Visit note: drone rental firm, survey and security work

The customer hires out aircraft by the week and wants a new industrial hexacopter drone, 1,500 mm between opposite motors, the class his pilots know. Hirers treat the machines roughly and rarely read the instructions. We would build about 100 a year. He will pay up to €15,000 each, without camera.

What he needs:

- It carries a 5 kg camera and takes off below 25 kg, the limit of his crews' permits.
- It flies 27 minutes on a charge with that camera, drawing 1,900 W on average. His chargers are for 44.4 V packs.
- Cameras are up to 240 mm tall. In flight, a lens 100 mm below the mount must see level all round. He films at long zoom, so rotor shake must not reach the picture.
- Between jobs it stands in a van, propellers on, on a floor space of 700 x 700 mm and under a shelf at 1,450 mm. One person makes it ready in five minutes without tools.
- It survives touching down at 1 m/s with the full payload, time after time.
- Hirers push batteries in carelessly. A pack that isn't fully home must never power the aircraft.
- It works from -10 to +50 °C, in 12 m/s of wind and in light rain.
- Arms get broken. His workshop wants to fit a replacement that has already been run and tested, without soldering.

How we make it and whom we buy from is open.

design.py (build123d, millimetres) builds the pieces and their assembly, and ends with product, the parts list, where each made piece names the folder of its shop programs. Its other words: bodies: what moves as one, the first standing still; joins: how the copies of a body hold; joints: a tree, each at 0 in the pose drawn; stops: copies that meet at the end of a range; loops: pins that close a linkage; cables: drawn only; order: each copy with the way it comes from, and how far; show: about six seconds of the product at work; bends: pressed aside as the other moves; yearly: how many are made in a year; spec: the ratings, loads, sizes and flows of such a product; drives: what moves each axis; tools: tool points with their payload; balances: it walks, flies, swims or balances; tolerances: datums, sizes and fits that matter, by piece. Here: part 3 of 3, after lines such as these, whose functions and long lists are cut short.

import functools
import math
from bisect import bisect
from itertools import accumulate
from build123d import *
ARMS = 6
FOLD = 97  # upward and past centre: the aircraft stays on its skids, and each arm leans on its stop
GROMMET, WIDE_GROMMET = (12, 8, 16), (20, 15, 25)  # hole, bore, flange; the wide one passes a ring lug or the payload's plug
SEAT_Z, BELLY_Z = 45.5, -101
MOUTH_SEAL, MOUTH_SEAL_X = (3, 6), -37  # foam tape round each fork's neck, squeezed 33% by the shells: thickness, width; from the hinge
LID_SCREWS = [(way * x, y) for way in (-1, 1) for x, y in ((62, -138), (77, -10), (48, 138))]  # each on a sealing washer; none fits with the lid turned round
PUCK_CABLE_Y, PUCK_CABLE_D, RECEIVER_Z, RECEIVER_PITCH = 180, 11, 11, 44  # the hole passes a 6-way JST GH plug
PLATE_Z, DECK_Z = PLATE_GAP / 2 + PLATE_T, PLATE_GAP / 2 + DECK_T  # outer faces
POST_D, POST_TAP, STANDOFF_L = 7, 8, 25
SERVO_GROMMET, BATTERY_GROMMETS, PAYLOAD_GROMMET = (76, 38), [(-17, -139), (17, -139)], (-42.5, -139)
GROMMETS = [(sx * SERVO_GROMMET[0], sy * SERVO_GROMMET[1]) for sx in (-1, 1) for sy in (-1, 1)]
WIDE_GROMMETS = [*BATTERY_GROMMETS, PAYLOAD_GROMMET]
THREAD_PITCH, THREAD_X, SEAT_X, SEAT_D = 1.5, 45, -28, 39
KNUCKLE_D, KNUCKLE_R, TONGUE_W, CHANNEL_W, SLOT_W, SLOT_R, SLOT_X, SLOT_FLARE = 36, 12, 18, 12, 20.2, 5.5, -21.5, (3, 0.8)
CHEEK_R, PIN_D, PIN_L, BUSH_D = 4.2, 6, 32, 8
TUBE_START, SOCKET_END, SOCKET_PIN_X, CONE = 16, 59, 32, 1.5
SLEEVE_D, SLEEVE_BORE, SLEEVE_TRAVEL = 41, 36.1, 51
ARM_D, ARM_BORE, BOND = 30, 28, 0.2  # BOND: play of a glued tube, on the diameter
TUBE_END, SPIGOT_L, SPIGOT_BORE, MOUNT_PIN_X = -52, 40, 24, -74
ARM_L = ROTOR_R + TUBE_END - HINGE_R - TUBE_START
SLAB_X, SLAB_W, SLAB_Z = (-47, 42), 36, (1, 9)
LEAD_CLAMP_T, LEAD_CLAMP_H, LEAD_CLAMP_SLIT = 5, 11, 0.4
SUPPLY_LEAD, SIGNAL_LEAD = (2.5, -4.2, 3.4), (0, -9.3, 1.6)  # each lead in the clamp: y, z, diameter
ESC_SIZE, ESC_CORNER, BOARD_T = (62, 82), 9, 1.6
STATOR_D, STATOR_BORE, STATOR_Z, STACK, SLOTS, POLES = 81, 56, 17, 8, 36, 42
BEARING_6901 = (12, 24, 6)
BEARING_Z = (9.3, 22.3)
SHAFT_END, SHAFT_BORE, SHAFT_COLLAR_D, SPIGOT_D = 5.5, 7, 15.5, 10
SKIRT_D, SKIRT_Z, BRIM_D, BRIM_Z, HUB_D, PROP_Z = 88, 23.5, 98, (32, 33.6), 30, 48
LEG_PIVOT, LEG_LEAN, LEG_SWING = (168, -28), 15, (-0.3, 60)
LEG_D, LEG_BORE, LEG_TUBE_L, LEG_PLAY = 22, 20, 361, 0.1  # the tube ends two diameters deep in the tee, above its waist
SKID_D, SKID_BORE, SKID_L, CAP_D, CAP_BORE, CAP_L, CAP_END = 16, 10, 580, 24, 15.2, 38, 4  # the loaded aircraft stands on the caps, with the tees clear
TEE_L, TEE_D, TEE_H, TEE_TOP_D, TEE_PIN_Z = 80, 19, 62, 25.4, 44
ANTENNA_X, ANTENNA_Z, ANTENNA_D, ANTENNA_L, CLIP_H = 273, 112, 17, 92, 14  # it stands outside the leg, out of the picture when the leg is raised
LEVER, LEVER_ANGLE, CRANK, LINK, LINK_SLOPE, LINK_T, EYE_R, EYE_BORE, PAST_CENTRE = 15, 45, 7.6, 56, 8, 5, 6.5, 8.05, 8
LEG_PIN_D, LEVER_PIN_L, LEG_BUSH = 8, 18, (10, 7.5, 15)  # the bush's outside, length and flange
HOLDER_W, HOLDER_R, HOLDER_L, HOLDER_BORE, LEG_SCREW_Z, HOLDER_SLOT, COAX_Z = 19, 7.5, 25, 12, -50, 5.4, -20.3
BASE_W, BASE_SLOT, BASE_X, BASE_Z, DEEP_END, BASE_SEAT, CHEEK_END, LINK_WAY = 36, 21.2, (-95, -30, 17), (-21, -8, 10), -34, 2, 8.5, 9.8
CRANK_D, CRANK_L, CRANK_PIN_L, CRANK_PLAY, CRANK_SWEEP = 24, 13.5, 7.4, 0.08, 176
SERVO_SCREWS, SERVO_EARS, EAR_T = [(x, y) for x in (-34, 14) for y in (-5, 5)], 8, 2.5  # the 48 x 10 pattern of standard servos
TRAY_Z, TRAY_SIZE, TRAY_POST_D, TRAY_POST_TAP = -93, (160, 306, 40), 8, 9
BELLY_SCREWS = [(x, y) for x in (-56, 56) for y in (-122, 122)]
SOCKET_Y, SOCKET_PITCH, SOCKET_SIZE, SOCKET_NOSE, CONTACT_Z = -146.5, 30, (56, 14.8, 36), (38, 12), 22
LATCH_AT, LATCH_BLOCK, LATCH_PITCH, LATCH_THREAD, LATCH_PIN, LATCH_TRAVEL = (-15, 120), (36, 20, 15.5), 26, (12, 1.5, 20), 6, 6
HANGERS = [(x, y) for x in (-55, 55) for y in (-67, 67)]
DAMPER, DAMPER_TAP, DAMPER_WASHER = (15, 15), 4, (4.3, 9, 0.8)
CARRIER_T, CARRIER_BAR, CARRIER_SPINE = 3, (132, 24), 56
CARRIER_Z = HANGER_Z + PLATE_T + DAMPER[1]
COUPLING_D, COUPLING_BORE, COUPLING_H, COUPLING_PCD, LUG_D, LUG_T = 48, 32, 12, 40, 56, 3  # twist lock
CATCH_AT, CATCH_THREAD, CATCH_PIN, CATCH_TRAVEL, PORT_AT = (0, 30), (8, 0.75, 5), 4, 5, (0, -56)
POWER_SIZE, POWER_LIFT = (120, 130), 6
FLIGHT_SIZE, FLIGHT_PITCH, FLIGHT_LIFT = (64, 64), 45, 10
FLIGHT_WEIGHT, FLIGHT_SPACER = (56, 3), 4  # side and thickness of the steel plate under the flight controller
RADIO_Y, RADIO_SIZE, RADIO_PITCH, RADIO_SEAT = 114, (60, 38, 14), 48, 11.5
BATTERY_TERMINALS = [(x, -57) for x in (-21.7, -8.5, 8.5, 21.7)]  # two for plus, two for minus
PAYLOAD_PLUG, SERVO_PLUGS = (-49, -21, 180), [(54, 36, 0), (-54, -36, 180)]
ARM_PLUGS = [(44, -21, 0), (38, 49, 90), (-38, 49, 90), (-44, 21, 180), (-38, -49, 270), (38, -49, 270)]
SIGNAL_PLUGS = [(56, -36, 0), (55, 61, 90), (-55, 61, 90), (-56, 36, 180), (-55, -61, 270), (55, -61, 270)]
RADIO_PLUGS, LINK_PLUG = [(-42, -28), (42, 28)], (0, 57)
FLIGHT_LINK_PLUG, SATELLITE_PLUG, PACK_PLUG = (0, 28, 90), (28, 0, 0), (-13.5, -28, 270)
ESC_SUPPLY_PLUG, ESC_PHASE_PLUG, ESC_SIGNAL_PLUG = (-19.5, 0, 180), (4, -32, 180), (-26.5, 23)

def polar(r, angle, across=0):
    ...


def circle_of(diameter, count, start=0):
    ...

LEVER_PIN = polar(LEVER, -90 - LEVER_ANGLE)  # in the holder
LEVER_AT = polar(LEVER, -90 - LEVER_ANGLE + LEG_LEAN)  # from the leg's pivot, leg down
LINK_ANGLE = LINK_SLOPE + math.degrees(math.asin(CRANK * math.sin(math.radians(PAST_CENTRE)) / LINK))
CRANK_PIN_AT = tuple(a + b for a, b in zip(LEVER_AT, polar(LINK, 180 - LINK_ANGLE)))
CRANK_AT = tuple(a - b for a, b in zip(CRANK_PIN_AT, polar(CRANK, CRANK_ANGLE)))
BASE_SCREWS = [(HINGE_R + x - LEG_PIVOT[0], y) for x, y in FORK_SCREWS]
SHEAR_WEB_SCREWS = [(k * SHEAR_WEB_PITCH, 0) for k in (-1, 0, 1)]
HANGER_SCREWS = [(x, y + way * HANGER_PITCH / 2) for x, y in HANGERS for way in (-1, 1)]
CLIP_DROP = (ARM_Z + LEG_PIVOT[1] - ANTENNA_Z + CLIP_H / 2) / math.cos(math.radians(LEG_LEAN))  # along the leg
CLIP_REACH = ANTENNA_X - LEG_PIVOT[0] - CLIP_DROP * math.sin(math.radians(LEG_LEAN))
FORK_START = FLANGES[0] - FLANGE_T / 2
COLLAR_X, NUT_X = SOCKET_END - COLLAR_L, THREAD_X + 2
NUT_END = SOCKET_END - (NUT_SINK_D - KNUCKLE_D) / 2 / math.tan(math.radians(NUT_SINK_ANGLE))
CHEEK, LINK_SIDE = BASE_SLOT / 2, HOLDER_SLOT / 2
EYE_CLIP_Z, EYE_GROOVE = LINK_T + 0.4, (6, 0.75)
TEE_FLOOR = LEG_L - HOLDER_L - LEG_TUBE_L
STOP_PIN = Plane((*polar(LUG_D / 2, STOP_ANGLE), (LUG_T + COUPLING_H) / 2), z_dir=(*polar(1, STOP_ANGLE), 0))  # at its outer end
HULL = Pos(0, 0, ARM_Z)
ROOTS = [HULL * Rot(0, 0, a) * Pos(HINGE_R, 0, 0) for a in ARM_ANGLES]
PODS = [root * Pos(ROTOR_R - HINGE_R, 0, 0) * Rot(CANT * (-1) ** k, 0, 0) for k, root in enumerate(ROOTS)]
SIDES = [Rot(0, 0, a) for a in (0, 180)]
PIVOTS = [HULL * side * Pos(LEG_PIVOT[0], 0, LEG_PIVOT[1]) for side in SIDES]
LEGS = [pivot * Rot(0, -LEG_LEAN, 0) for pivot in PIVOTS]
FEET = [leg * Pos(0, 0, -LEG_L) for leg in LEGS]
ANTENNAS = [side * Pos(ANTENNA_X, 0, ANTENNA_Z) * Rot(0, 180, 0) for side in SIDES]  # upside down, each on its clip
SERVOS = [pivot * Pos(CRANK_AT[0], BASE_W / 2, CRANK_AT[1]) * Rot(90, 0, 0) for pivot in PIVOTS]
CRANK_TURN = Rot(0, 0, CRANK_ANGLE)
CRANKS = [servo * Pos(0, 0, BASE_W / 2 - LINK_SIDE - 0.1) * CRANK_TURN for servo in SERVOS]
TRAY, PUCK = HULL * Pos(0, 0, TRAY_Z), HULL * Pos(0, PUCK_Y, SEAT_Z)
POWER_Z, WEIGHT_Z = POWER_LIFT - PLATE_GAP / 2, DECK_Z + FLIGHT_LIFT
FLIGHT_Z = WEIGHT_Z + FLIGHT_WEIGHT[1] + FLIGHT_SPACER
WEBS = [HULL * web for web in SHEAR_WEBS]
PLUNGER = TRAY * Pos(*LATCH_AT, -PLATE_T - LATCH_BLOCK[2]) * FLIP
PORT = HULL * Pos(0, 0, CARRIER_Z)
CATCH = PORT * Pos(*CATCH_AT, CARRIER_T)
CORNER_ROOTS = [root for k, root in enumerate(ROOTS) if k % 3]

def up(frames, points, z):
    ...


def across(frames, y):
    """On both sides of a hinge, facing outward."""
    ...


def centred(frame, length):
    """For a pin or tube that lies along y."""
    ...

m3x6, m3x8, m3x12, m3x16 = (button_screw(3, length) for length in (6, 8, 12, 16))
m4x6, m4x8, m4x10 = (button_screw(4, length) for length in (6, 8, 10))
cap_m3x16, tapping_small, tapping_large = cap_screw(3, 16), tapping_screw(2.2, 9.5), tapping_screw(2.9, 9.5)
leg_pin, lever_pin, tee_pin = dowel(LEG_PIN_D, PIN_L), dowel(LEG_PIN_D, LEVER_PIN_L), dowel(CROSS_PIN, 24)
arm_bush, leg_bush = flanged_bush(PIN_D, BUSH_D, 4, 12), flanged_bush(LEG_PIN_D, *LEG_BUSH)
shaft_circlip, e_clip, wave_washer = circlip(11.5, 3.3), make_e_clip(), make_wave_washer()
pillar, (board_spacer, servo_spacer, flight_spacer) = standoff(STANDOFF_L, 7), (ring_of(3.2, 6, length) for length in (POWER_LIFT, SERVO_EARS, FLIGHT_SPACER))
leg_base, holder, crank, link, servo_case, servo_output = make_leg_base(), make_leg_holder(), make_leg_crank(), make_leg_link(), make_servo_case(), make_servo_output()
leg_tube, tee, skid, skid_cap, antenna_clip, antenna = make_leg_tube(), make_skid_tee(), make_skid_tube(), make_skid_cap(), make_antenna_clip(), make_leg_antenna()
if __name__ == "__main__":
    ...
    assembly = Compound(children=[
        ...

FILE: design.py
        *[place * cap_m3x16 for place in up(PIVOTS, BASE_SCREWS, BASE_SEAT)],  # Leg base screw, thread lock
        *[servo * servo_case for servo in SERVOS],  # Leg servo
        *[servo * CRANK_TURN * servo_output for servo in SERVOS],  # Leg servo output
        *[place * servo_spacer for place in up(SERVOS, SERVO_SCREWS, 0)],  # Servo spacer
        *[place * m3x16 for place in up(SERVOS, SERVO_SCREWS, -SERVO_EARS - EAR_T)],  # Servo screw, thread lock
        *[place * crank for place in CRANKS],  # Leg crank
        *[place * Pos(CRANK, 0, EYE_CLIP_Z) * e_clip for place in CRANKS],  # Link clip
        *[centred(pivot * Pos(CRANK_PIN_AT[0], 0, CRANK_PIN_AT[1]), LINK_T) * Rot(0, 0, -LINK_ANGLE) * link for pivot in PIVOTS],  # Leg link
        *[leg * holder for leg in LEGS],  # Leg holder
        *[place * leg_bush for place in across(LEGS, HOLDER_W / 2)],  # Leg bush
        *[centred(pivot, PIN_L) * leg_pin for pivot in PIVOTS],  # Leg hinge pin
        *[centred(leg * Pos(LEVER_PIN[0], 0, LEVER_PIN[1]), LEVER_PIN_L) * lever_pin for leg in LEGS],  # Lever pin
        *[place * m4x6 for place in across([leg * Pos(0, 0, LEG_SCREW_Z) for leg in LEGS], LEG_D / 2)],  # Leg screw, thread lock
        *[foot * Pos(0, 0, TEE_FLOOR) * leg_tube for foot in FEET],  # Leg tube
        *[foot * tee for foot in FEET],  # Skid tee
        *[centred(foot * Pos(0, 0, TEE_PIN_Z) * Rot(0, 0, 90), 24) * tee_pin for foot in FEET],  # Tee pin
        *[centred(foot, SKID_L) * skid for foot in FEET],  # Skid tube
        *[place * skid_cap for place in across(FEET, SKID_L / 2)],  # Skid cap
        *[place * Pos(0, 0, CLIP_H / 2) * antenna_clip for place in ANTENNAS],  # Antenna clip
        *[place * antenna for place in ANTENNAS],  # Leg antenna
    ])


# The product

UP, DOWN = [0, 0, 1], [0, 0, -1]
SLEEVE_TURN = 360 * SLEEVE_TRAVEL / THREAD_PITCH
ANODISED, SATIN, CARBON = "black anodised", "#26262c paint", "#1b1b1f plastic"


def point(frame, x=0, y=0, z=0):
    return [round(v, 3) for v in (frame * Pos(x, y, z)).position]


def heading(frame, x=0, y=0, z=0):
    return [round(v, 6) for v in ((frame * Pos(x, y, z)).position - frame.position).normalized()]


def copies(name, count=1, k=0):
    """The k-th lot of so many copies."""
    return [f"{name}-{k * count + i + 1}" for i in range(count)]


def one(name, k=0):
    return f"{name}-{k + 1}"


def handed(name, k):
    return one(f"{name} {('CCW', 'CW')[k % 2]}", k // 2)


def thread(male, d, pitch, start, end):
    return {"male": male, "d": d, "pitch": pitch, "from": list(start), "to": list(end)}


def tapped(d, pitch, points, z0, z1):
    return [thread(False, d, pitch, (*at, z0), (*at, z1)) for at in points]


def made(name, material, finish, **more):
    return name, {"folder": name.lower().replace(" ", "_"), "material": material, "finish": finish, **more}


def unit(name, bought, material, finish, grams, **more):
    return name, {"bought": bought, "material": material, "finish": finish, "grams": grams, **more}


def standard(bought, *names, **more):
    return [(name, {"bought": bought, **more}) for name in names]


MOTOR = "frameless outrunner motor 8108, 115 KV, 44.4 V, 17 A, 36 slots, 42 poles, sensorless"
SERVO = "low-profile metal-gear servo 7.4 V, 2 N m, up to 270 degrees between programmed ends, with potentiometer"
PLUNGER_UNIT = "index plunger M12x1.5, pin 6, travel 6, no rest position"
CATCH_UNIT = "miniature index plunger for thin walls M8x0.75, pin 4, travel 5, no rest position"
STAINLESS = {"material": "stainless steel 304", "finish": "blackened steel"}

PIECES = dict([
    made("Lower plate", "aluminium 7075-T6", ANODISED),
    made("Upper plate", "aluminium 7075-T6", ANODISED),
    made("Frame post", "aluminium 6061-T6", ANODISED),
    made("Shear web", "aluminium 6061-T6", ANODISED),
    made("Tray post", "aluminium 6061-T6", ANODISED),
    made("Root fork", "aluminium 7075-T6", ANODISED),
    made("Arm socket", "aluminium 7075-T6", ANODISED, threads=[thread(True, KNUCKLE_D, THREAD_PITCH, (SOCKET_END, 0, 0), (THREAD_X, 0, 0))]),
    made("Lock sleeve", "aluminium 6061-T6", ANODISED, threads=[thread(False, KNUCKLE_D, THREAD_PITCH, (NUT_END, 0, 0), (NUT_X, 0, 0))]),
    made("Motor mount", "aluminium 6061-T6", ANODISED),
    made("Motor base", "aluminium 6061-T6", ANODISED),
    made("Bearing spacer", "aluminium 6061-T6", "aluminium"),
    made("Motor shaft", "stainless steel 303", "stainless steel"),
    made("Motor bell", "aluminium 6061-T6", ANODISED),
    made("Hub cap", "aluminium 6061-T6", ANODISED),
    made("Pod cowl", "PA6-GF30", "#1e1e23 plastic"),
    made("Pod bowl", "PA6-GF30", "#1e1e23 plastic"),
    made("Lamp lens", "acrylic", "clear"),
    made("Thermal pad", "silicone", "grey rubber"),
    made("Lead clamp", "rubber EPDM", "black rubber"),
    made("Upper shell", "PC-ABS", SATIN),
    made("Lower shell", "PC-ABS", SATIN),
    made("Lid", "PC-ABS", "#dadae0 paint"),
    made("Lid gasket", "foam", "black rubber"),
    made("Antenna cup", "PA12", SATIN),
    made("Antenna cap", "PA12", "#c9c9d0 paint"),
    made("Battery tray", "aluminium 6061-T6", ANODISED),
    made("Battery rail", "acetal (POM)", "black plastic"),
    made("Pack buffer", "foam", "black rubber"),
    made("Latch block", "aluminium 6061-T6", ANODISED),
    made("Payload hanger", "aluminium 5052-H32", ANODISED),
    made("Payload plate", "aluminium 6061-T6", ANODISED),
    made("Payload coupling", "aluminium 6061-T6", ANODISED),
    made("Leg base", "aluminium 7075-T6", ANODISED),
    made("Leg holder", "aluminium 7075-T6", ANODISED),
    made("Leg crank", "stainless steel 420", "stainless steel"),
    made("Leg link", "alloy steel 42CrMo4", "zinc steel"),
    made("Skid tee", "PA12", SATIN),
    made("Antenna clip", "PA12", SATIN),
    made("Controller weight", "stainless steel 304", "stainless steel"),
    made("Power board", "FR4", "green"),
    made("Flight controller", "FR4", "green"),
    made("Speed controller", "FR4", "green"),
    *[unit(f"Arm tube {hand}", f"roll-wrapped carbon tube {ARM_D} x {ARM_BORE} x {ARM_L}", "carbon fibre", CARBON, 63) for hand in ("CCW", "CW")],
    *[unit(f"Propeller {hand}", f"carbon propeller 28 x 9.2 inch, {hand}", "carbon fibre", CARBON, 85) for hand in ("CCW", "CW")],
    unit("Leg tube", f"roll-wrapped carbon tube {LEG_D} x {LEG_BORE} x {LEG_TUBE_L}, drilled", "carbon fibre", CARBON, 37),
    unit("Skid tube", f"roll-wrapped carbon tube {SKID_D} x {SKID_BORE} x {SKID_L}", "carbon fibre", CARBON, 109),
    unit("Skid cap", f"rubber ferrule for {SKID_D} mm tube, {CAP_D} x {CAP_L}, EPDM", "rubber EPDM", "black rubber", 12),
    unit("Mouth seal", f"self-adhesive closed-cell EPDM foam tape {MOUTH_SEAL[1]} x {MOUTH_SEAL[0]}", "foam", "black rubber", 0.3),
    unit("Motor stator", MOTOR, "electrical steel", "copper", 115),
    unit("Magnet ring", MOTOR, "steel", "blackened steel", 45),
    unit("Leg servo", SERVO, "aluminium", "black plastic", 46),
    unit("Leg servo output", SERVO, "steel", "steel", 2.4),
    unit("Battery", "smart semi-solid lithium-polymer battery 12S 44.4 V 22 Ah, at most 4.3 kg, with protection, fuse, thermistor, precharge switch, interlock, SMBus gauge and button", "ABS", "#26262c plastic", 4300),
    unit("Battery socket", "floating blind-mating battery socket, 2 poles 60 V 150 A, 3 data pins and a last-mating interlock pin", "PA6", "black plastic", 52, threads=tapped(3, 0.5, circle_of(SOCKET_PITCH, 2), 0, 8)),
    *[entry for name, bought, (d, pitch, length), grams in (("Latch", PLUNGER_UNIT, LATCH_THREAD, 16), ("Catch", CATCH_UNIT, CATCH_THREAD, 4))
      for entry in (unit(f"{name} body", bought, "stainless steel 303", "stainless steel", grams, threads=[thread(True, d, pitch, (0, 0, 0), (0, 0, -length))]),
                    unit(f"{name} pin", bought, "stainless steel 303", "black plastic", grams))],
    unit("Video radio", "video radio module 12 V 8 W, antenna socket SMA", "aluminium", ANODISED, 55),
    unit("Data radio", "frequency-hopping data radio module 12 V 3 W, antenna socket SMA", "aluminium", ANODISED, 50),
    unit("Satellite receiver", "GNSS receiver module with patch antenna and compass, 5 V 0.3 W", "FR4", "green", 26),
    unit("Leg antenna", "sleeve dipole antenna 17 x 92, with coaxial lead", "ABS", "#1e1e23 plastic", 16),
    unit("Payload socket", "GX aviation connector, 16 mm panel socket, 8 pins, 125 V, 5 A", "zinc", "nickel", 9, threads=[thread(True, 16, 1, (0, 0, 0), (0, 0, 11.5))]),
    unit("Payload socket nut", "panel nut M16x1", "brass", "nickel", 1.4, threads=tapped(16, 1, [(0, 0)], 0, 2)),
    unit("Payload damper", "silicone gel buffer mount 15 x 15 M4, two tapped holes, 5 N/mm", "silicone", "black rubber", 7,
         threads=tapped(4, 0.7, [(0, 0)], 0, DAMPER_TAP) + tapped(4, 0.7, [(0, 0)], DAMPER[1], DAMPER[1] - DAMPER_TAP)),
    unit("Controller damper", "silicone gel buffer mount 8 x 10 M3, two tapped holes, 0.4 N/mm", "silicone", "grey rubber", 1.5, threads=tapped(3, 0.5, [(0, 0)], 0, 4.2) + tapped(3, 0.5, [(0, 0)], FLIGHT_LIFT, FLIGHT_LIFT - 4.2)),
    unit("Shell standoff", "male-female hexagon standoff M3 x 25 + 6, 5.5 across flats, aluminium", "aluminium", "aluminium", 1.8, threads=[thread(True, 3, 0.5, (0, 0, 0), (0, 0, -6)), *tapped(3, 0.5, [(0, 0)], STANDOFF_L, STANDOFF_L - 7)]),
    *[unit(name, f"aluminium round spacer M3 x {length}, plain, outside 6", "aluminium", "aluminium", grams) for name, length, grams in (("Board spacer", POWER_LIFT, 0.33), ("Servo spacer", SERVO_EARS, 0.44), ("Controller spacer", FLIGHT_SPACER, 0.22))],
    *[unit(name, f"quick-fit rubber grommet for a {hole} mm hole, bore {bore}, 2 mm panel", "rubber", "black rubber", grams) for name, (hole, bore, _), grams in (("Grommet", GROMMET, 0.9), ("Wide grommet", WIDE_GROMMET, 1.7))],
    unit("Arm bush", "flanged composite bush 6 x 8 x 4, flange 12", "steel", "steel", 1.1),
    unit("Leg bush", "flanged composite bush 8 x 10 x 7.5, flange 15", "steel", "steel", 2.3),
    *[unit(name, f"hardened dowel pin {LEG_PIN_D} m6 x {length}, martensitic stainless steel, ISO 8734", "stainless steel 420", "stainless steel", grams) for name, length, grams in (("Leg hinge pin", PIN_L, 12.3), ("Lever pin", LEVER_PIN_L, 6.9))],
    unit("Shaft circlip", "shaft circlip DIN 471 12 x 1, groove 11.5 x 1.1", "stainless spring steel 301", "stainless steel", 0.5, flexible=True),

    unit("Wave washer", "wave spring washer 12 x 18 x 0.2, for 12 mm shaft, 25 N", "stainless spring steel 301", "stainless steel", 0.2, flexible=True),
    *standard("BEARING 6901", "Bearing outer ring", "Bearing inner ring"),
    *standard("DIN6799 6", "Link clip"),
    *standard("ORING 33.5x1.5", "Drag ring", material="rubber EPDM"),
    *standard("NYLON M3", "Lid washer"),
    *standard("ISO7089 M4", "Damper washer", **STAINLESS),
    *standard("CLINCH M3", "Plate nut", "Tray nut"),  # of the hardened kind, which 7075 sheet needs
    *standard("INSERT M3x6", "Lid insert"),
    *standard("DIN1587 M6", "Hub nut, thread lock", **STAINLESS),
    *standard("ISO7380 M3x6", "Belly screw, nylon patch", "Hanger screw, thread lock", "Controller screw, thread lock", **STAINLESS),
    *standard("ISO7380 M3x8", "Fork screw, thread lock", "Coupling screw, thread lock", "Frame post screw, thread lock", "Shell screw, nylon patch", "Lid screw, nylon patch", "Socket screw, thread lock", "Latch screw, thread lock",
              "Speed controller screw, thread lock", "Bowl screw, thread lock", "Web screw, thread lock", **STAINLESS),
    *standard("ISO7380 M3x12", "Power board screw, thread lock", "Flight controller screw, thread lock", **STAINLESS),
    *standard("ISO7380 M3x16", "Hub screw, thread lock", "Radio screw, thread lock", "Servo screw, thread lock", **STAINLESS),
    *standard("ISO4762 M3x16", "Leg base screw, thread lock", material="alloy steel 42CrMo4", finish="zinc steel"),  # class 12.9, zinc flake
    *standard("ISO7380 M4x6", "Damper screw, thread lock", "Leg screw, thread lock", **STAINLESS),
    *standard("ISO7380 M4x8", "Tray screw, thread lock", **STAINLESS),
    *standard("ISO7380 M4x10", "Motor screw, thread lock", **STAINLESS),
    *standard("TAPPING 2.2x9.5", "Cowl screw", "Receiver screw", **STAINLESS),
    *standard("TAPPING 2.9x9.5", "Cup screw", "Rail screw", **STAINLESS),
    *[entry for name, size in (("Arm hinge pin", "6x32"), ("Socket pin", "3x35"), ("Mount pin", "3x30"), ("Tee pin", "3x24"), ("Stop pin", "3x10"))
      for entry in standard(f"ISO2338 {size}", name, **STAINLESS)],
])

PLATE_GROMMETS, TRAY_GROMMET = copies("Grommet", len(GROMMETS)) + copies("Wide grommet", len(WIDE_GROMMETS)), one("Wide grommet", len(WIDE_GROMMETS))
BODIES = {"frame": ["Lower plate-1"], "latch": ["Latch pin-1"], "battery": ["Battery-1"], "catch": ["Catch pin-1"]}
JOINS = [*[[nut, plate, "press"] for k, plate in enumerate(("Lower plate-1", "Upper plate-1")) for nut in copies("Plate nut", 4, k)],
         *[[nut, "Battery tray-1", "press"] for nut in copies("Tray nut", len(HANGER_SCREWS + BELLY_SCREWS))],
         *[[insert, "Upper shell-1", "press"] for insert in copies("Lid insert", len(LID_SCREWS))],  # knurled and melted in
         *[[grommet, "Lower plate-1", "snap"] for grommet in PLATE_GROMMETS],
         ["Pack buffer-1", "Battery socket-1", "glue"], ["Stop pin-1", "Payload coupling-1", "press"],
         [TRAY_GROMMET, "Battery tray-1", "snap"], ["Lid gasket-1", "Upper shell-1", "glue"], ["Antenna cap-1", "Antenna cup-1", "glue"]]
JOINTS = [{"name": "latch", "type": "slide", "on": "frame", "moves": "latch", "at": point(PLUNGER), "axis": DOWN, "range": [0, LATCH_TRAVEL],
           "holds_by": ["Latch body-1", "Latch pin-1"]},  # the plunger's own spring keeps it out and brings it back
          {"name": "battery", "type": "slide", "on": "frame", "moves": "battery", "at": point(TRAY), "axis": [0, 1, 0], "range": [0, 330], "after": {"latch": LATCH_TRAVEL}, "comes_out": True,
           "holds_by": ["Latch pin-1", "Battery-1"]},
          {"name": "catch", "type": "slide", "on": "frame", "moves": "catch", "at": point(CATCH), "axis": UP, "range": [0, CATCH_TRAVEL], "holds_by": ["Catch body-1", "Catch pin-1"]}]
STOPS, LOOPS, DRIVES = [{"joint": "battery", "at": 0, "between": ["Battery-1", "Battery socket-1"]}], [], []

for k, (root, pod) in enumerate(zip(ROOTS, PODS)):
    arm, lock, rotor, fold = (f"{name} {k + 1}" for name in ("arm", "lock", "rotor", "fold"))
    own, arm_tube_k = functools.partial(one, k=k), handed("Arm tube", k)
    BODIES[arm] = [arm_tube_k, *map(own, ("Arm socket", "Drag ring", "Socket pin", "Motor mount", "Lead clamp", "Mount pin", "Motor base", "Motor stator", "Bearing spacer", "Thermal pad", "Speed controller", "Pod cowl", "Pod bowl", "Lamp lens")),
                   *[copy for name, count in (("Arm bush", 2), ("Bearing outer ring", 2), ("Motor screw, thread lock", 4), ("Speed controller screw, thread lock", 4), ("Bowl screw, thread lock", 3), ("Cowl screw", 3)) for copy in copies(name, count, k)]]
    BODIES[lock] = [own("Lock sleeve")]
    BODIES[rotor] = [handed("Propeller", k), *map(own, ("Motor shaft", "Motor bell", "Magnet ring", "Wave washer", "Shaft circlip", "Hub cap", "Hub nut, thread lock")), *copies("Bearing inner ring", 2, k), *copies("Hub screw, thread lock", 4, k)]
    JOINS += [[own(a), own(b), how] for a, b, how in (("Arm hinge pin", "Root fork", "press"), ("Socket pin", "Arm socket", "press"), ("Mount pin", "Motor mount", "press"), ("Motor stator", "Motor base", "glue"),
                                                     ("Magnet ring", "Motor bell", "glue"), ("Motor shaft", "Motor bell", "press"), ("Lamp lens", "Pod bowl", "glue"), ("Thermal pad", "Speed controller", "glue"),
                                                     ("Lead clamp", "Motor mount", "glue"), ("Mouth seal", "Root fork", "glue"))]
    JOINS += [[arm_tube_k, own(name), "glue"] for name in ("Arm socket", "Motor mount")]
    JOINS += [[copy, own(seat), how] for name, seat, how in (("Arm bush", "Arm socket", "press"), ("Bearing outer ring", "Motor base", "glue")) for copy in copies(name, 2, k)]
    JOINTS += [{"name": fold, "type": "hinge", "on": "frame", "moves": arm, "at": point(root), "axis": heading(root, y=-1), "range": [0, FOLD], "after": {lock: SLEEVE_TURN, rotor: 90},
                "holds_by": [own("Lock sleeve"), own("Root fork")]},  # the sleeve holds the spread arm; folded, with its blades lengthwise, its weight presses it on the stop with 0.5 N m
               {"name": lock, "type": "screw", "on": arm, "moves": lock, "at": point(root), "axis": heading(root, x=1), "pitch": THREAD_PITCH, "range": [0, SLEEVE_TURN], "comes_out": True,
                "holds_by": [own("Drag ring"), own("Lock sleeve")]},  # it leaves its thread after eight turns and is slid the rest of the way
               {"name": rotor, "type": "hinge", "on": arm, "moves": rotor, "at": point(pod, z=PROP_Z), "axis": heading(pod, z=1)}]
    knuckle = [own("Arm socket"), own("Root fork")]
    STOPS += [{"joint": fold, "at": 0, "between": knuckle}, {"joint": fold, "at": FOLD, "between": knuckle}]
    DRIVES += [{"joint": rotor, "by": [own("Motor stator"), own("Magnet ring")], "rated": 1.4, "peak": 2.5, "speed": 3700 * 6}]

for k, (pivot, side) in enumerate(zip(PIVOTS, ("right", "left"))):
    leg, crank_k, link_k = (f"{side} {name}" for name in ("leg", "crank", "link"))
    own, axis = functools.partial(one, k=k), heading(pivot, y=-1)
    BODIES[leg] = [*map(own, ("Leg holder", "Lever pin", "Leg tube", "Skid tee", "Tee pin", "Skid tube", "Antenna clip", "Leg antenna")), *copies("Leg bush", 2, k), *copies("Leg screw, thread lock", 2, k), *copies("Skid cap", 2, k)]
    BODIES[crank_k] = [*map(own, ("Leg crank", "Leg servo output", "Link clip"))]
    BODIES[link_k] = [own("Leg link")]
    JOINS += [[own(a), own(b), how] for a, b, how in (("Leg hinge pin", "Leg base", "press"), ("Lever pin", "Leg holder", "press"),
                                                     ("Tee pin", "Skid tee", "glue"), ("Leg tube", "Skid tee", "glue"), ("Skid tube", "Skid tee", "glue"),
                                                     ("Antenna clip", "Leg tube", "glue"), ("Leg antenna", "Antenna clip", "glue"))]
    JOINS += [[copy, own(seat), "press"] for name, seat in (("Leg bush", "Leg holder"), ("Skid cap", "Skid tube")) for copy in copies(name, 2, k)]
    JOINTS += [{"name": crank_k, "type": "hinge", "on": "frame", "moves": crank_k, "at": point(pivot, CRANK_AT[0], CHEEK, CRANK_AT[1]), "axis": axis, "range": [0, CRANK_SWEEP]},
               {"name": link_k, "type": "hinge", "on": crank_k, "moves": link_k, "at": point(pivot, CRANK_PIN_AT[0], 0, CRANK_PIN_AT[1]), "axis": axis},
               {"name": leg, "type": "hinge", "on": "frame", "moves": leg, "at": point(pivot), "axis": axis, "range": list(LEG_SWING)}]
    STOPS += [{"joint": crank_k, "at": 0, "between": [own("Leg link"), own("Leg base")]}]
    LOOPS += [{"between": [link_k, leg], "at": point(pivot, LEVER_AT[0], 0, LEVER_AT[1]), "axis": axis}]
    DRIVES += [{"joint": crank_k, "by": [own("Leg servo"), own("Leg servo output")], "rated": 1, "peak": 2, "speed": 40}]


def put(what, way=None, travel=30):
    step = {"put": what if isinstance(what, list) else [what]}
    return {**step, "from": way, "travel": travel} if way else step


def group(name, steps, way, travel):
    return [{"group": name, "steps": steps}, put(f"@{name}", way, travel)]


def leg_drive_order(k):
    own, front, back = functools.partial(one, k=k), heading(PIVOTS[k], y=-1), heading(PIVOTS[k], y=1)
    bushes = copies("Leg bush", 2, k)
    steps = [put(own("Leg base")), put(own("Leg crank"), back), put(copies("Servo spacer", 4, k), back), put([own("Leg servo"), own("Leg servo output")], back), put(copies("Servo screw, thread lock", 4, k), back),
             {"put": [own("Leg link")], "path": [[(CRANK_PIN_L - 0.2) * v for v in front], [0, 0, -40]]}, put(own("Link clip"), heading(CRANKS[k], x=-1), 12),
             *group(f"holder {k + 1}", [put(own("Leg holder")), put(bushes[0], back), put(bushes[1], front)], heading(PIVOTS[k], x=1), 50),
             put(own("Leg hinge pin"), back, 40), put(own("Lever pin"), front, 30)]
    return [*group(f"leg drive {k + 1}", steps, DOWN, 40), put(copies("Leg base screw, thread lock", 4, k), DOWN)]


def leg_order(k):
    own, front, back, along = functools.partial(one, k=k), heading(LEGS[k], y=-1), heading(LEGS[k], y=1), heading(LEGS[k], z=-1)
    caps, screws = copies("Skid cap", 2, k), copies("Leg screw, thread lock", 2, k)
    steps = [put(own("Leg tube")), put(own("Antenna clip"), along, 160), put(own("Leg antenna"), UP, 10), put(own("Skid tee"), along, 60), put(own("Tee pin"), heading(LEGS[k], x=1)),
             put(own("Skid tube"), front, SKID_L), put(caps[0], back, 40), put(caps[1], front, 40)]
    return [*group(f"leg {k + 1}", steps, along, 60), put(screws[0], back), put(screws[1], front)]


def arm_order(k):
    """Each arm is built with its fork, wired and run on the bench; it needs only its fork's screws and two plugs in the hull."""
    own, lot = functools.partial(one, k=k), functools.partial(copies, k=k)
    out, left, right, above, below = heading(ROOTS[k], x=1), heading(ROOTS[k], y=1), heading(ROOTS[k], y=-1), heading(PODS[k], z=1), heading(PODS[k], z=-1)
    bushes, bearings = lot("Arm bush", 2), list(zip(lot("Bearing outer ring", 2), lot("Bearing inner ring", 2)))
    motor = [put(own("Motor base")), put([*bearings[1]], below), put(own("Bearing spacer"), below), put([*bearings[0]], below), put(own("Motor stator"), above),
             *group(f"bell {k + 1}", [put(own("Motor bell")), put(own("Motor shaft"), below, 50), put(own("Magnet ring"), below), put(own("Wave washer"), below)], above, 40), put(own("Shaft circlip"), below)]
    arm = [put(own("Arm socket")), put(own("Drag ring"), out), put(bushes[0], left), put(bushes[1], right), put(handed("Arm tube", k), out, 50), put(own("Socket pin"), left, 40),
           put(own("Root fork"), heading(ROOTS[k], x=-1), 50), put(own("Arm hinge pin"), left, 40), {"put": [own("Mouth seal")], "in_place": "wound"},
           put(own("Lock sleeve"), out, ARM_L + 60), put(own("Motor mount"), out, 50), put(own("Mount pin"), above, 40), put(own("Lead clamp"), below),
           put(own("Pod cowl"), above, 40), *group(f"motor {k + 1}", motor, above, 40), put(lot("Motor screw, thread lock", 4), below),
           *group(f"controller {k + 1}", [put(own("Speed controller")), put(own("Thermal pad"), above)], below, 30), put(lot("Speed controller screw, thread lock", 4), below),
           *group(f"bowl {k + 1}", [put(own("Pod bowl")), put(own("Lamp lens"), above, 40)], below, 40), put(lot("Bowl screw, thread lock", 3) + lot("Cowl screw", 3), below, 40)]
    return group(f"whole arm {k + 1}", arm, UP, 40)


def propeller_order(k):
    above = heading(PODS[k], z=1)
    return [put(handed("Propeller", k), above), put(one("Hub cap", k), above), put([one("Hub nut, thread lock", k), *copies("Hub screw, thread lock", 4, k)], above)]


FORK_BOLTS = copies("Fork screw, thread lock", 4 * (ARMS + len(CORNER_ROOTS)))
WEB_BOLTS = [copies("Web screw, thread lock", len(WEBS) * len(SHEAR_WEB_SCREWS), k) for k in range(2)]
ORDER = [
    put("Lower plate-1"), put(copies("Plate nut", 4), DOWN), put(PLATE_GROMMETS, UP),
    put(copies("Frame post", 6) + copies("Shear web", 4), UP), put(copies("Frame post screw, thread lock", 6) + WEB_BOLTS[0], DOWN),
    put(copies("Tray post", 4), DOWN), put(copies("Tray screw, thread lock", 4), UP),
    put(copies("Board spacer", 4), UP), put("Power board-1", UP), put(copies("Power board screw, thread lock", 4), UP),
    *[step for k in range(ARMS) for step in arm_order(k)], put(FORK_BOLTS[4 * ARMS:], DOWN),
    *leg_drive_order(0), *leg_drive_order(1),
    *group("deck", [put("Upper plate-1"), put(copies("Plate nut", 4, 1), DOWN), put(copies("Controller damper", 4), UP), put(copies("Controller screw, thread lock", 4), DOWN)], UP, 30),
    put(FORK_BOLTS[:4 * ARMS] + copies("Shell standoff", 6) + WEB_BOLTS[1], UP),
    put(["Controller weight-1", "Video radio-1", "Data radio-1"], UP), put(copies("Controller spacer", 4), UP), put("Flight controller-1", UP),
    put(copies("Flight controller screw, thread lock", 4) + copies("Radio screw, thread lock", 4), UP),
    *group("tray", [put("Battery tray-1"), put(copies("Tray nut", 12) + [TRAY_GROMMET], UP), put(copies("Battery rail", 2) + ["Battery socket-1"], UP), put(copies("Rail screw", 6) + copies("Socket screw, thread lock", 2), DOWN),
                    put("Pack buffer-1", [0, 1, 0]), put("Latch block-1", DOWN), put(copies("Latch screw, thread lock", 2), UP)], DOWN, 40),
    put(copies("Tray screw, thread lock", 4, 1), DOWN),
    put("Lower shell-1", DOWN, 130), put(copies("Belly screw, nylon patch", 4), DOWN),
    *group("top", [put("Upper shell-1"), put(copies("Lid insert", len(LID_SCREWS)), UP), put("Antenna cup-1", UP), put(copies("Cup screw", 2), DOWN, 50), put("Satellite receiver-1", UP), put(copies("Receiver screw", 2), UP),
                   put("Antenna cap-1", UP)], UP, 60),
    put(copies("Shell screw, nylon patch", 6), UP),
    *leg_order(0), *leg_order(1),
    *group("payload mount", [put("Payload plate-1"), put("Payload socket-1", UP), put("Payload socket nut-1", DOWN), put("Payload coupling-1", DOWN), put(copies("Coupling screw, thread lock", 3), UP),
                             put("Stop pin-1", heading(STOP_PIN.location, z=1)), put(["Catch body-1", "Catch pin-1"], UP),
                             put(copies("Payload damper", 4), DOWN), put(copies("Damper screw, thread lock", 4, 1), UP),
                             *[put(one("Payload hanger", k), [math.copysign(1, x), 0, 0]) for k, (x, y) in enumerate(HANGERS)],
                             put(copies("Damper washer", 4), DOWN), put(copies("Damper screw, thread lock", 4), DOWN)], DOWN, 30),
    put(copies("Hanger screw, thread lock", 8), DOWN),
    put("Lid gasket-1", UP), put("Lid-1", UP), put(copies("Lid washer", len(LID_SCREWS)), UP), put(copies("Lid screw, nylon patch", len(LID_SCREWS)), UP),
    put("Battery-1", [0, 1, 0], 350), put(["Latch body-1", "Latch pin-1"], DOWN),  # in use the plunger stays in, and the pack's ramp presses its pin down
    *[step for k in range(ARMS) for step in propeller_order(k)],
]

# Supply rails
#   44.4 V, 90 A lasting, 150 A for seconds: battery (its button and solid-state switch cut all drives; it switches on only when right home) - keyed socket -
#       four 10 AWG leads - ring lugs on four 85 A terminals, two for each pole - power board.
#   44.4 V, 15 A lasting, 25 A peak, six times: power board - 30 A fuse - XT60 - 14 AWG pair - XT30 - speed controller - MR30 - three phase leads (17 A, 30 A peak) - stator.
#   Five converters on the power board, each behind a fuse of its own; those for the radios and the flight controller bear 100 V:
#       12 V, 1 A - both radios.    12 V, 3 A - payload socket.    7.4 V, 2.5 A - both leg servos.
#       5 V, 1 A, twice, joined by diodes - link lead - flight controller (3.3 V for its inertial units, barometer and recorder) - satellite receiver and compass.
# Each speed controller gets its throttle by a twisted pair, reads the rotor's place from the back-EMF, limits the current to 30 A by its shunt, derates by its
# thermistor, brakes electrically unless the supply passes 52 V, lights the lamp, and stops when the signal is lost. The flight controller reads the pack's cells by a data lead.
# The servos read their own potentiometers. The stop button is on the ground station and acts through the data radio.
POWER_TOP, FLIGHT_TOP, ESC_TOP = POWER_Z + BOARD_T, FLIGHT_Z + BOARD_T, SLAB_Z[0] - BOARD_T
X, Y, Z, BACK_X, BACK_Y, BACK_Z = (1, 0, 0), (0, 1, 0), (0, 0, 1), (-1, 0, 0), (0, -1, 0), (0, 0, -1)


def via(body, frame, *stations):
    return [[body, point(frame, *at), heading(frame, *way)] for at, way in stations]


def from_plug(plug, height, across_plug=0, reach=20, top=POWER_TOP):
    """A lead leaves a plug that lies on its board."""
    x, y, angle = plug
    return via("frame", HULL * Pos(x, y, top) * Rot(0, 0, angle), ((0, across_plug, height), X), ((reach, across_plug, height), X))


def cable(d, colour, *stretches):
    return {"d": d, "finish": f"{colour} rubber", "through": [station for stretch in stretches for station in stretch]}


def along_arm(k, y, grip, *to_plug):
    """In a bow between the plates and another in the fork, which take up the 17 mm that the fold sets free; over the hinge pin, so on the inside
    of the fold; past both cross pins, and through the clamp to a plug of the speed controller."""
    arm, (grip_y, grip_z, _), bow, rise = f"arm {k + 1}", grip, 21 if k % 3 == 1 else -21, 0 if y else 3
    return [*via("frame", ROOTS[k], ((FORK_START - 40, 1.3 * y + bow, rise - 3), X), ((FORK_START, y, 0), X), ((-66, y, -7), X), ((SLOT_X - 4, y, 5.6), X)),
            *via(arm, ROOTS[k], ((TUBE_START + 6, y, 5.4), X), ((SOCKET_PIN_X + 10, y, 4.6), X)),
            *via(arm, PODS[k], ((MOUNT_PIN_X, 1.7 * grip_y or 3, 0.9 * grip_z), X), ((TUBE_END, grip_y, grip_z), X), ((TUBE_END + LEAD_CLAMP_T, grip_y, grip_z), X), *to_plug)]


CABLES = []
for k, (u, v) in enumerate(BATTERY_TERMINALS):
    x, y = BATTERY_GROMMETS[k // 2][0] + (-3, 3)[k % 2], BATTERY_GROMMETS[0][1]
    CABLES += [cable(5.4, ("red", "black")[k // 2], via("frame", HULL, ((x, y - 3, TRAY_Z + SOCKET_SIZE[2]), Z), ((x, y, -PLATE_Z), Z), ((x, y + 19, 2), Y), ((u, v - 26, POWER_TOP + 8), Y), ((u, v, POWER_TOP + 8), Y)))]
for k, pod in enumerate(PODS):
    lead_y, lead_z, lead_d = SUPPLY_LEAD
    CABLES += [cable(lead_d, colour, from_plug(ARM_PLUGS[k], 3, 3.6 * way), along_arm(k, 2.6 * way, (way * lead_y, lead_z, lead_d), ((ESC_SUPPLY_PLUG[0], way * lead_y, ESC_TOP - 2.6), X)))
               for way, colour in ((-1, "black"), (1, "red"))]
    signal_x, signal_y = ESC_SIGNAL_PLUG[0], -ESC_SIGNAL_PLUG[1]
    CABLES += [cable(SIGNAL_LEAD[2], "white", from_plug(SIGNAL_PLUGS[k], 2, reach=7),
                     along_arm(k, 0, SIGNAL_LEAD, ((-34, -4, -12), (1, -0.8, -0.4)), ((signal_x, signal_y + 7, -14), BACK_Y), ((signal_x, signal_y, -7), Z), ((signal_x, signal_y, ESC_TOP - 2), Z)))]
    for y in (-ESC_PHASE_PLUG[1] + 3.5 * way for way in (-1, 0, 1)):  # round the board's corner, and up to the coils
        turn, coil = -ESC_SIZE[0] / 2 - 2.4, math.degrees(math.atan2(y, -ESC_SIZE[0] / 2))
        CABLES += [cable(2, "black", via(f"arm {k + 1}", pod, ((ESC_PHASE_PLUG[0], y, ESC_TOP - 2.6), BACK_X), ((turn + 6.5, y, ESC_TOP - 2.6), BACK_X), ((turn, y, ESC_TOP + 3.9), Z),
                                         ((*polar(33, coil), STATOR_Z - 2.5), (*polar(-1, coil), 0.7))))]
for k, side in enumerate(SIDES):
    half, leg, (gx, gy), (rx, ry) = HULL * side, ("right leg", "left leg")[k], SERVO_GROMMET, RADIO_PLUGS[0]
    servo_end, radio_end, socket_z = LEG_PIVOT[0] + CRANK_AT[0] - 30, RADIO_SIZE[0] / 2 + 4, DECK_Z + 6
    CABLES += [cable(2, "black", from_plug(SERVO_PLUGS[k], 2, reach=13), via("frame", half, ((gx - 1, gy, -15), BACK_Z), ((gx - 1, gy, -27), BACK_Z), ((servo_end, gy, -34.5), X)))]
    CABLES += [cable(1.8, "black", via("frame", half, ((radio_end, -RADIO_Y, socket_z), X), ((62, -92, socket_z), (0.2, 1, 0)), ((65, -60, socket_z), (0.2, 1, 0)), ((gx - 2, -gy - 9, socket_z), (0.3, 1, 0)), ((gx, -gy - 1, 14), BACK_Z),
                                       ((gx, -gy, -22), BACK_Z), ((gx, -gy, -58), BACK_Z), ((gx + 1, 10 - gy, -68), Y), ((gx + 4, 20 - gy, -58), Z), ((96, -10, -50), (1, 0.3, 0)), ((128, -1, -50), X)),  # a loop for the leg's swing
                     via(leg, LEGS[k], ((-14, 0, COAX_Z), X), ((-5.8, 0, COAX_Z + 0.5), X), ((0.2, 0, COAX_Z - 5.5), BACK_Z), ((3, 0, LEG_SCREW_Z), BACK_Z), ((-3, 0, 20 - CLIP_DROP), BACK_Z)),  # it parts at an MMCX plug in the spigot
                     via(leg, ANTENNAS[k] * Pos(0, 0, CLIP_H / 2), ((CLIP_REACH - 9, 0, 0), BACK_X), ((6, 0, 0), BACK_X), ((0, 0, -2), (-1, 0, -0.6))))]
    CABLES += [cable(2.4, "black", via("frame", half, ((rx, ry, POWER_TOP + 2), Z), ((rx - 4, ry - 4, 14), (-0.2, -0.2, 1)), ((-56, -48, socket_z), (-0.5, -1, 0)), ((-62, 18 - RADIO_Y, socket_z), BACK_Y),
                                       ((-44, -RADIO_Y, socket_z), X), ((-radio_end, -RADIO_Y, socket_z), X)))]
CABLES += [cable(d, colour, via("frame", HULL, ((x, FLIGHT_LINK_PLUG[1], FLIGHT_TOP + 2), Y), ((x, LINK_PLUG[1] - 12, FLIGHT_TOP + 2), Y), ((x, LINK_PLUG[1], FLIGHT_TOP - 10), BACK_Z), ((x, LINK_PLUG[1], POWER_TOP + 2), BACK_Z)))
           for x, d, colour in ((-7.5, 1.4, "red"), (0, 3, "grey"), (7.5, 1.4, "black"))]  # 5 V, signals, ground
DATA_X, DATA_Y = BATTERY_GROMMETS[0][0], BATTERY_GROMMETS[0][1] - 5
CABLES += [cable(2.4, "black", via("frame", HULL, ((*SATELLITE_PLUG[:2], FLIGHT_TOP + 2), X), ((46, 18, 39), Y), ((42, 110, 38), (-0.2, 1, 0)), ((10, 158, 32), (-0.8, 1, 0)), ((0, PUCK_CABLE_Y, 41), Z), ((0, PUCK_CABLE_Y, SEAT_Z + RECEIVER_Z), Z))),
           cable(2, "grey", via("frame", HULL, ((DATA_X, DATA_Y - 2, TRAY_Z + SOCKET_SIZE[2]), Z), ((DATA_X, DATA_Y, -PLATE_Z), Z), ((DATA_X, DATA_Y + 24, 9), Y), ((DATA_X, -88, 10), (0, 1, 0.2)), ((PACK_PLUG[0], -68, 28), (0, 1, 1.4))),
                 via("frame", HULL, ((PACK_PLUG[0], PACK_PLUG[1] - 16, FLIGHT_TOP + 2), Y), ((*PACK_PLUG[:2], FLIGHT_TOP + 2), Y))),
           cable(4, "black", from_plug(PAYLOAD_PLUG, 4, reach=24),
                 via("frame", HULL, ((-89, -38, 0), BACK_Y), ((-80, -72, 7), (0.6, -1, 0)), ((-47, -114, 10), (0.5, -1, 0)), ((*PAYLOAD_GROMMET, -12), BACK_Z), ((*PAYLOAD_GROMMET, BELLY_Z), BACK_Z),
                     ((-37, -125, BELLY_Z - 15), (0.4, 1, 0)), ((-5, PORT_AT[1] - 16, BELLY_Z - 8), (0.35, 1, 0)), ((*PORT_AT, CARRIER_Z + CARRIER_T + 12), BACK_Z)))]


def spin(turns):
    return {f"rotor {k + 1}": 360 * turns * (-1) ** k for k in range(ARMS)}


def gear(angle):
    return {"right crank": angle, "left crank": angle}


def all_arms(joint, value):
    return {f"{joint} {k + 1}": value for k in range(ARMS)}


product = {
    "name": "Industrial hexacopter drone",
    "yearly": 100,
    "balances": True,
    "pieces": PIECES,
    "bodies": BODIES,
    "joins": JOINS,
    "joints": JOINTS,
    "stops": STOPS,
    "bends": [["Pack buffer-1", "Battery-1"]],
    "loops": LOOPS,
    "drives": DRIVES,
    "tools": [{"on": "Payload coupling-1", "at": point(PORT, z=-COUPLING_H), "payload_kg": 5}],
    "order": ORDER,
    "cables": CABLES,
    "tolerances": {"Motor shaft": {"general": "ISO 2768-mK", "features": [{"at": [BEARING_6901[0] / 2, 0, BEARING_Z[1]], "size": "h6"}, {"at": [(SPIGOT_D + 0.03) / 2, 0, BRIM_Z[1] + 5], "size": "js6"}]}},
    "show": [{"move": spin(2), "seconds": 1}, {"move": {**spin(6), **gear(CRANK_SWEEP)}, "seconds": 1.5, "steady": True}, {"move": {**spin(10.25), **gear(0)}, "seconds": 1.5, "steady": True},
             {"move": all_arms("lock", SLEEVE_TURN), "seconds": 0.7}, {"move": all_arms("fold", FOLD), "seconds": 1}, {"move": all_arms("fold", 0), "seconds": 1}, {"move": all_arms("lock", 0), "seconds": 0.7}],
    "spec": {"grams": 13300, "volts": 44.4, "watts": 1900, "run_hours": 0.45, "use": "aircraft, outdoor", "celsius": [-10, 50], "rpm": 3700},
}
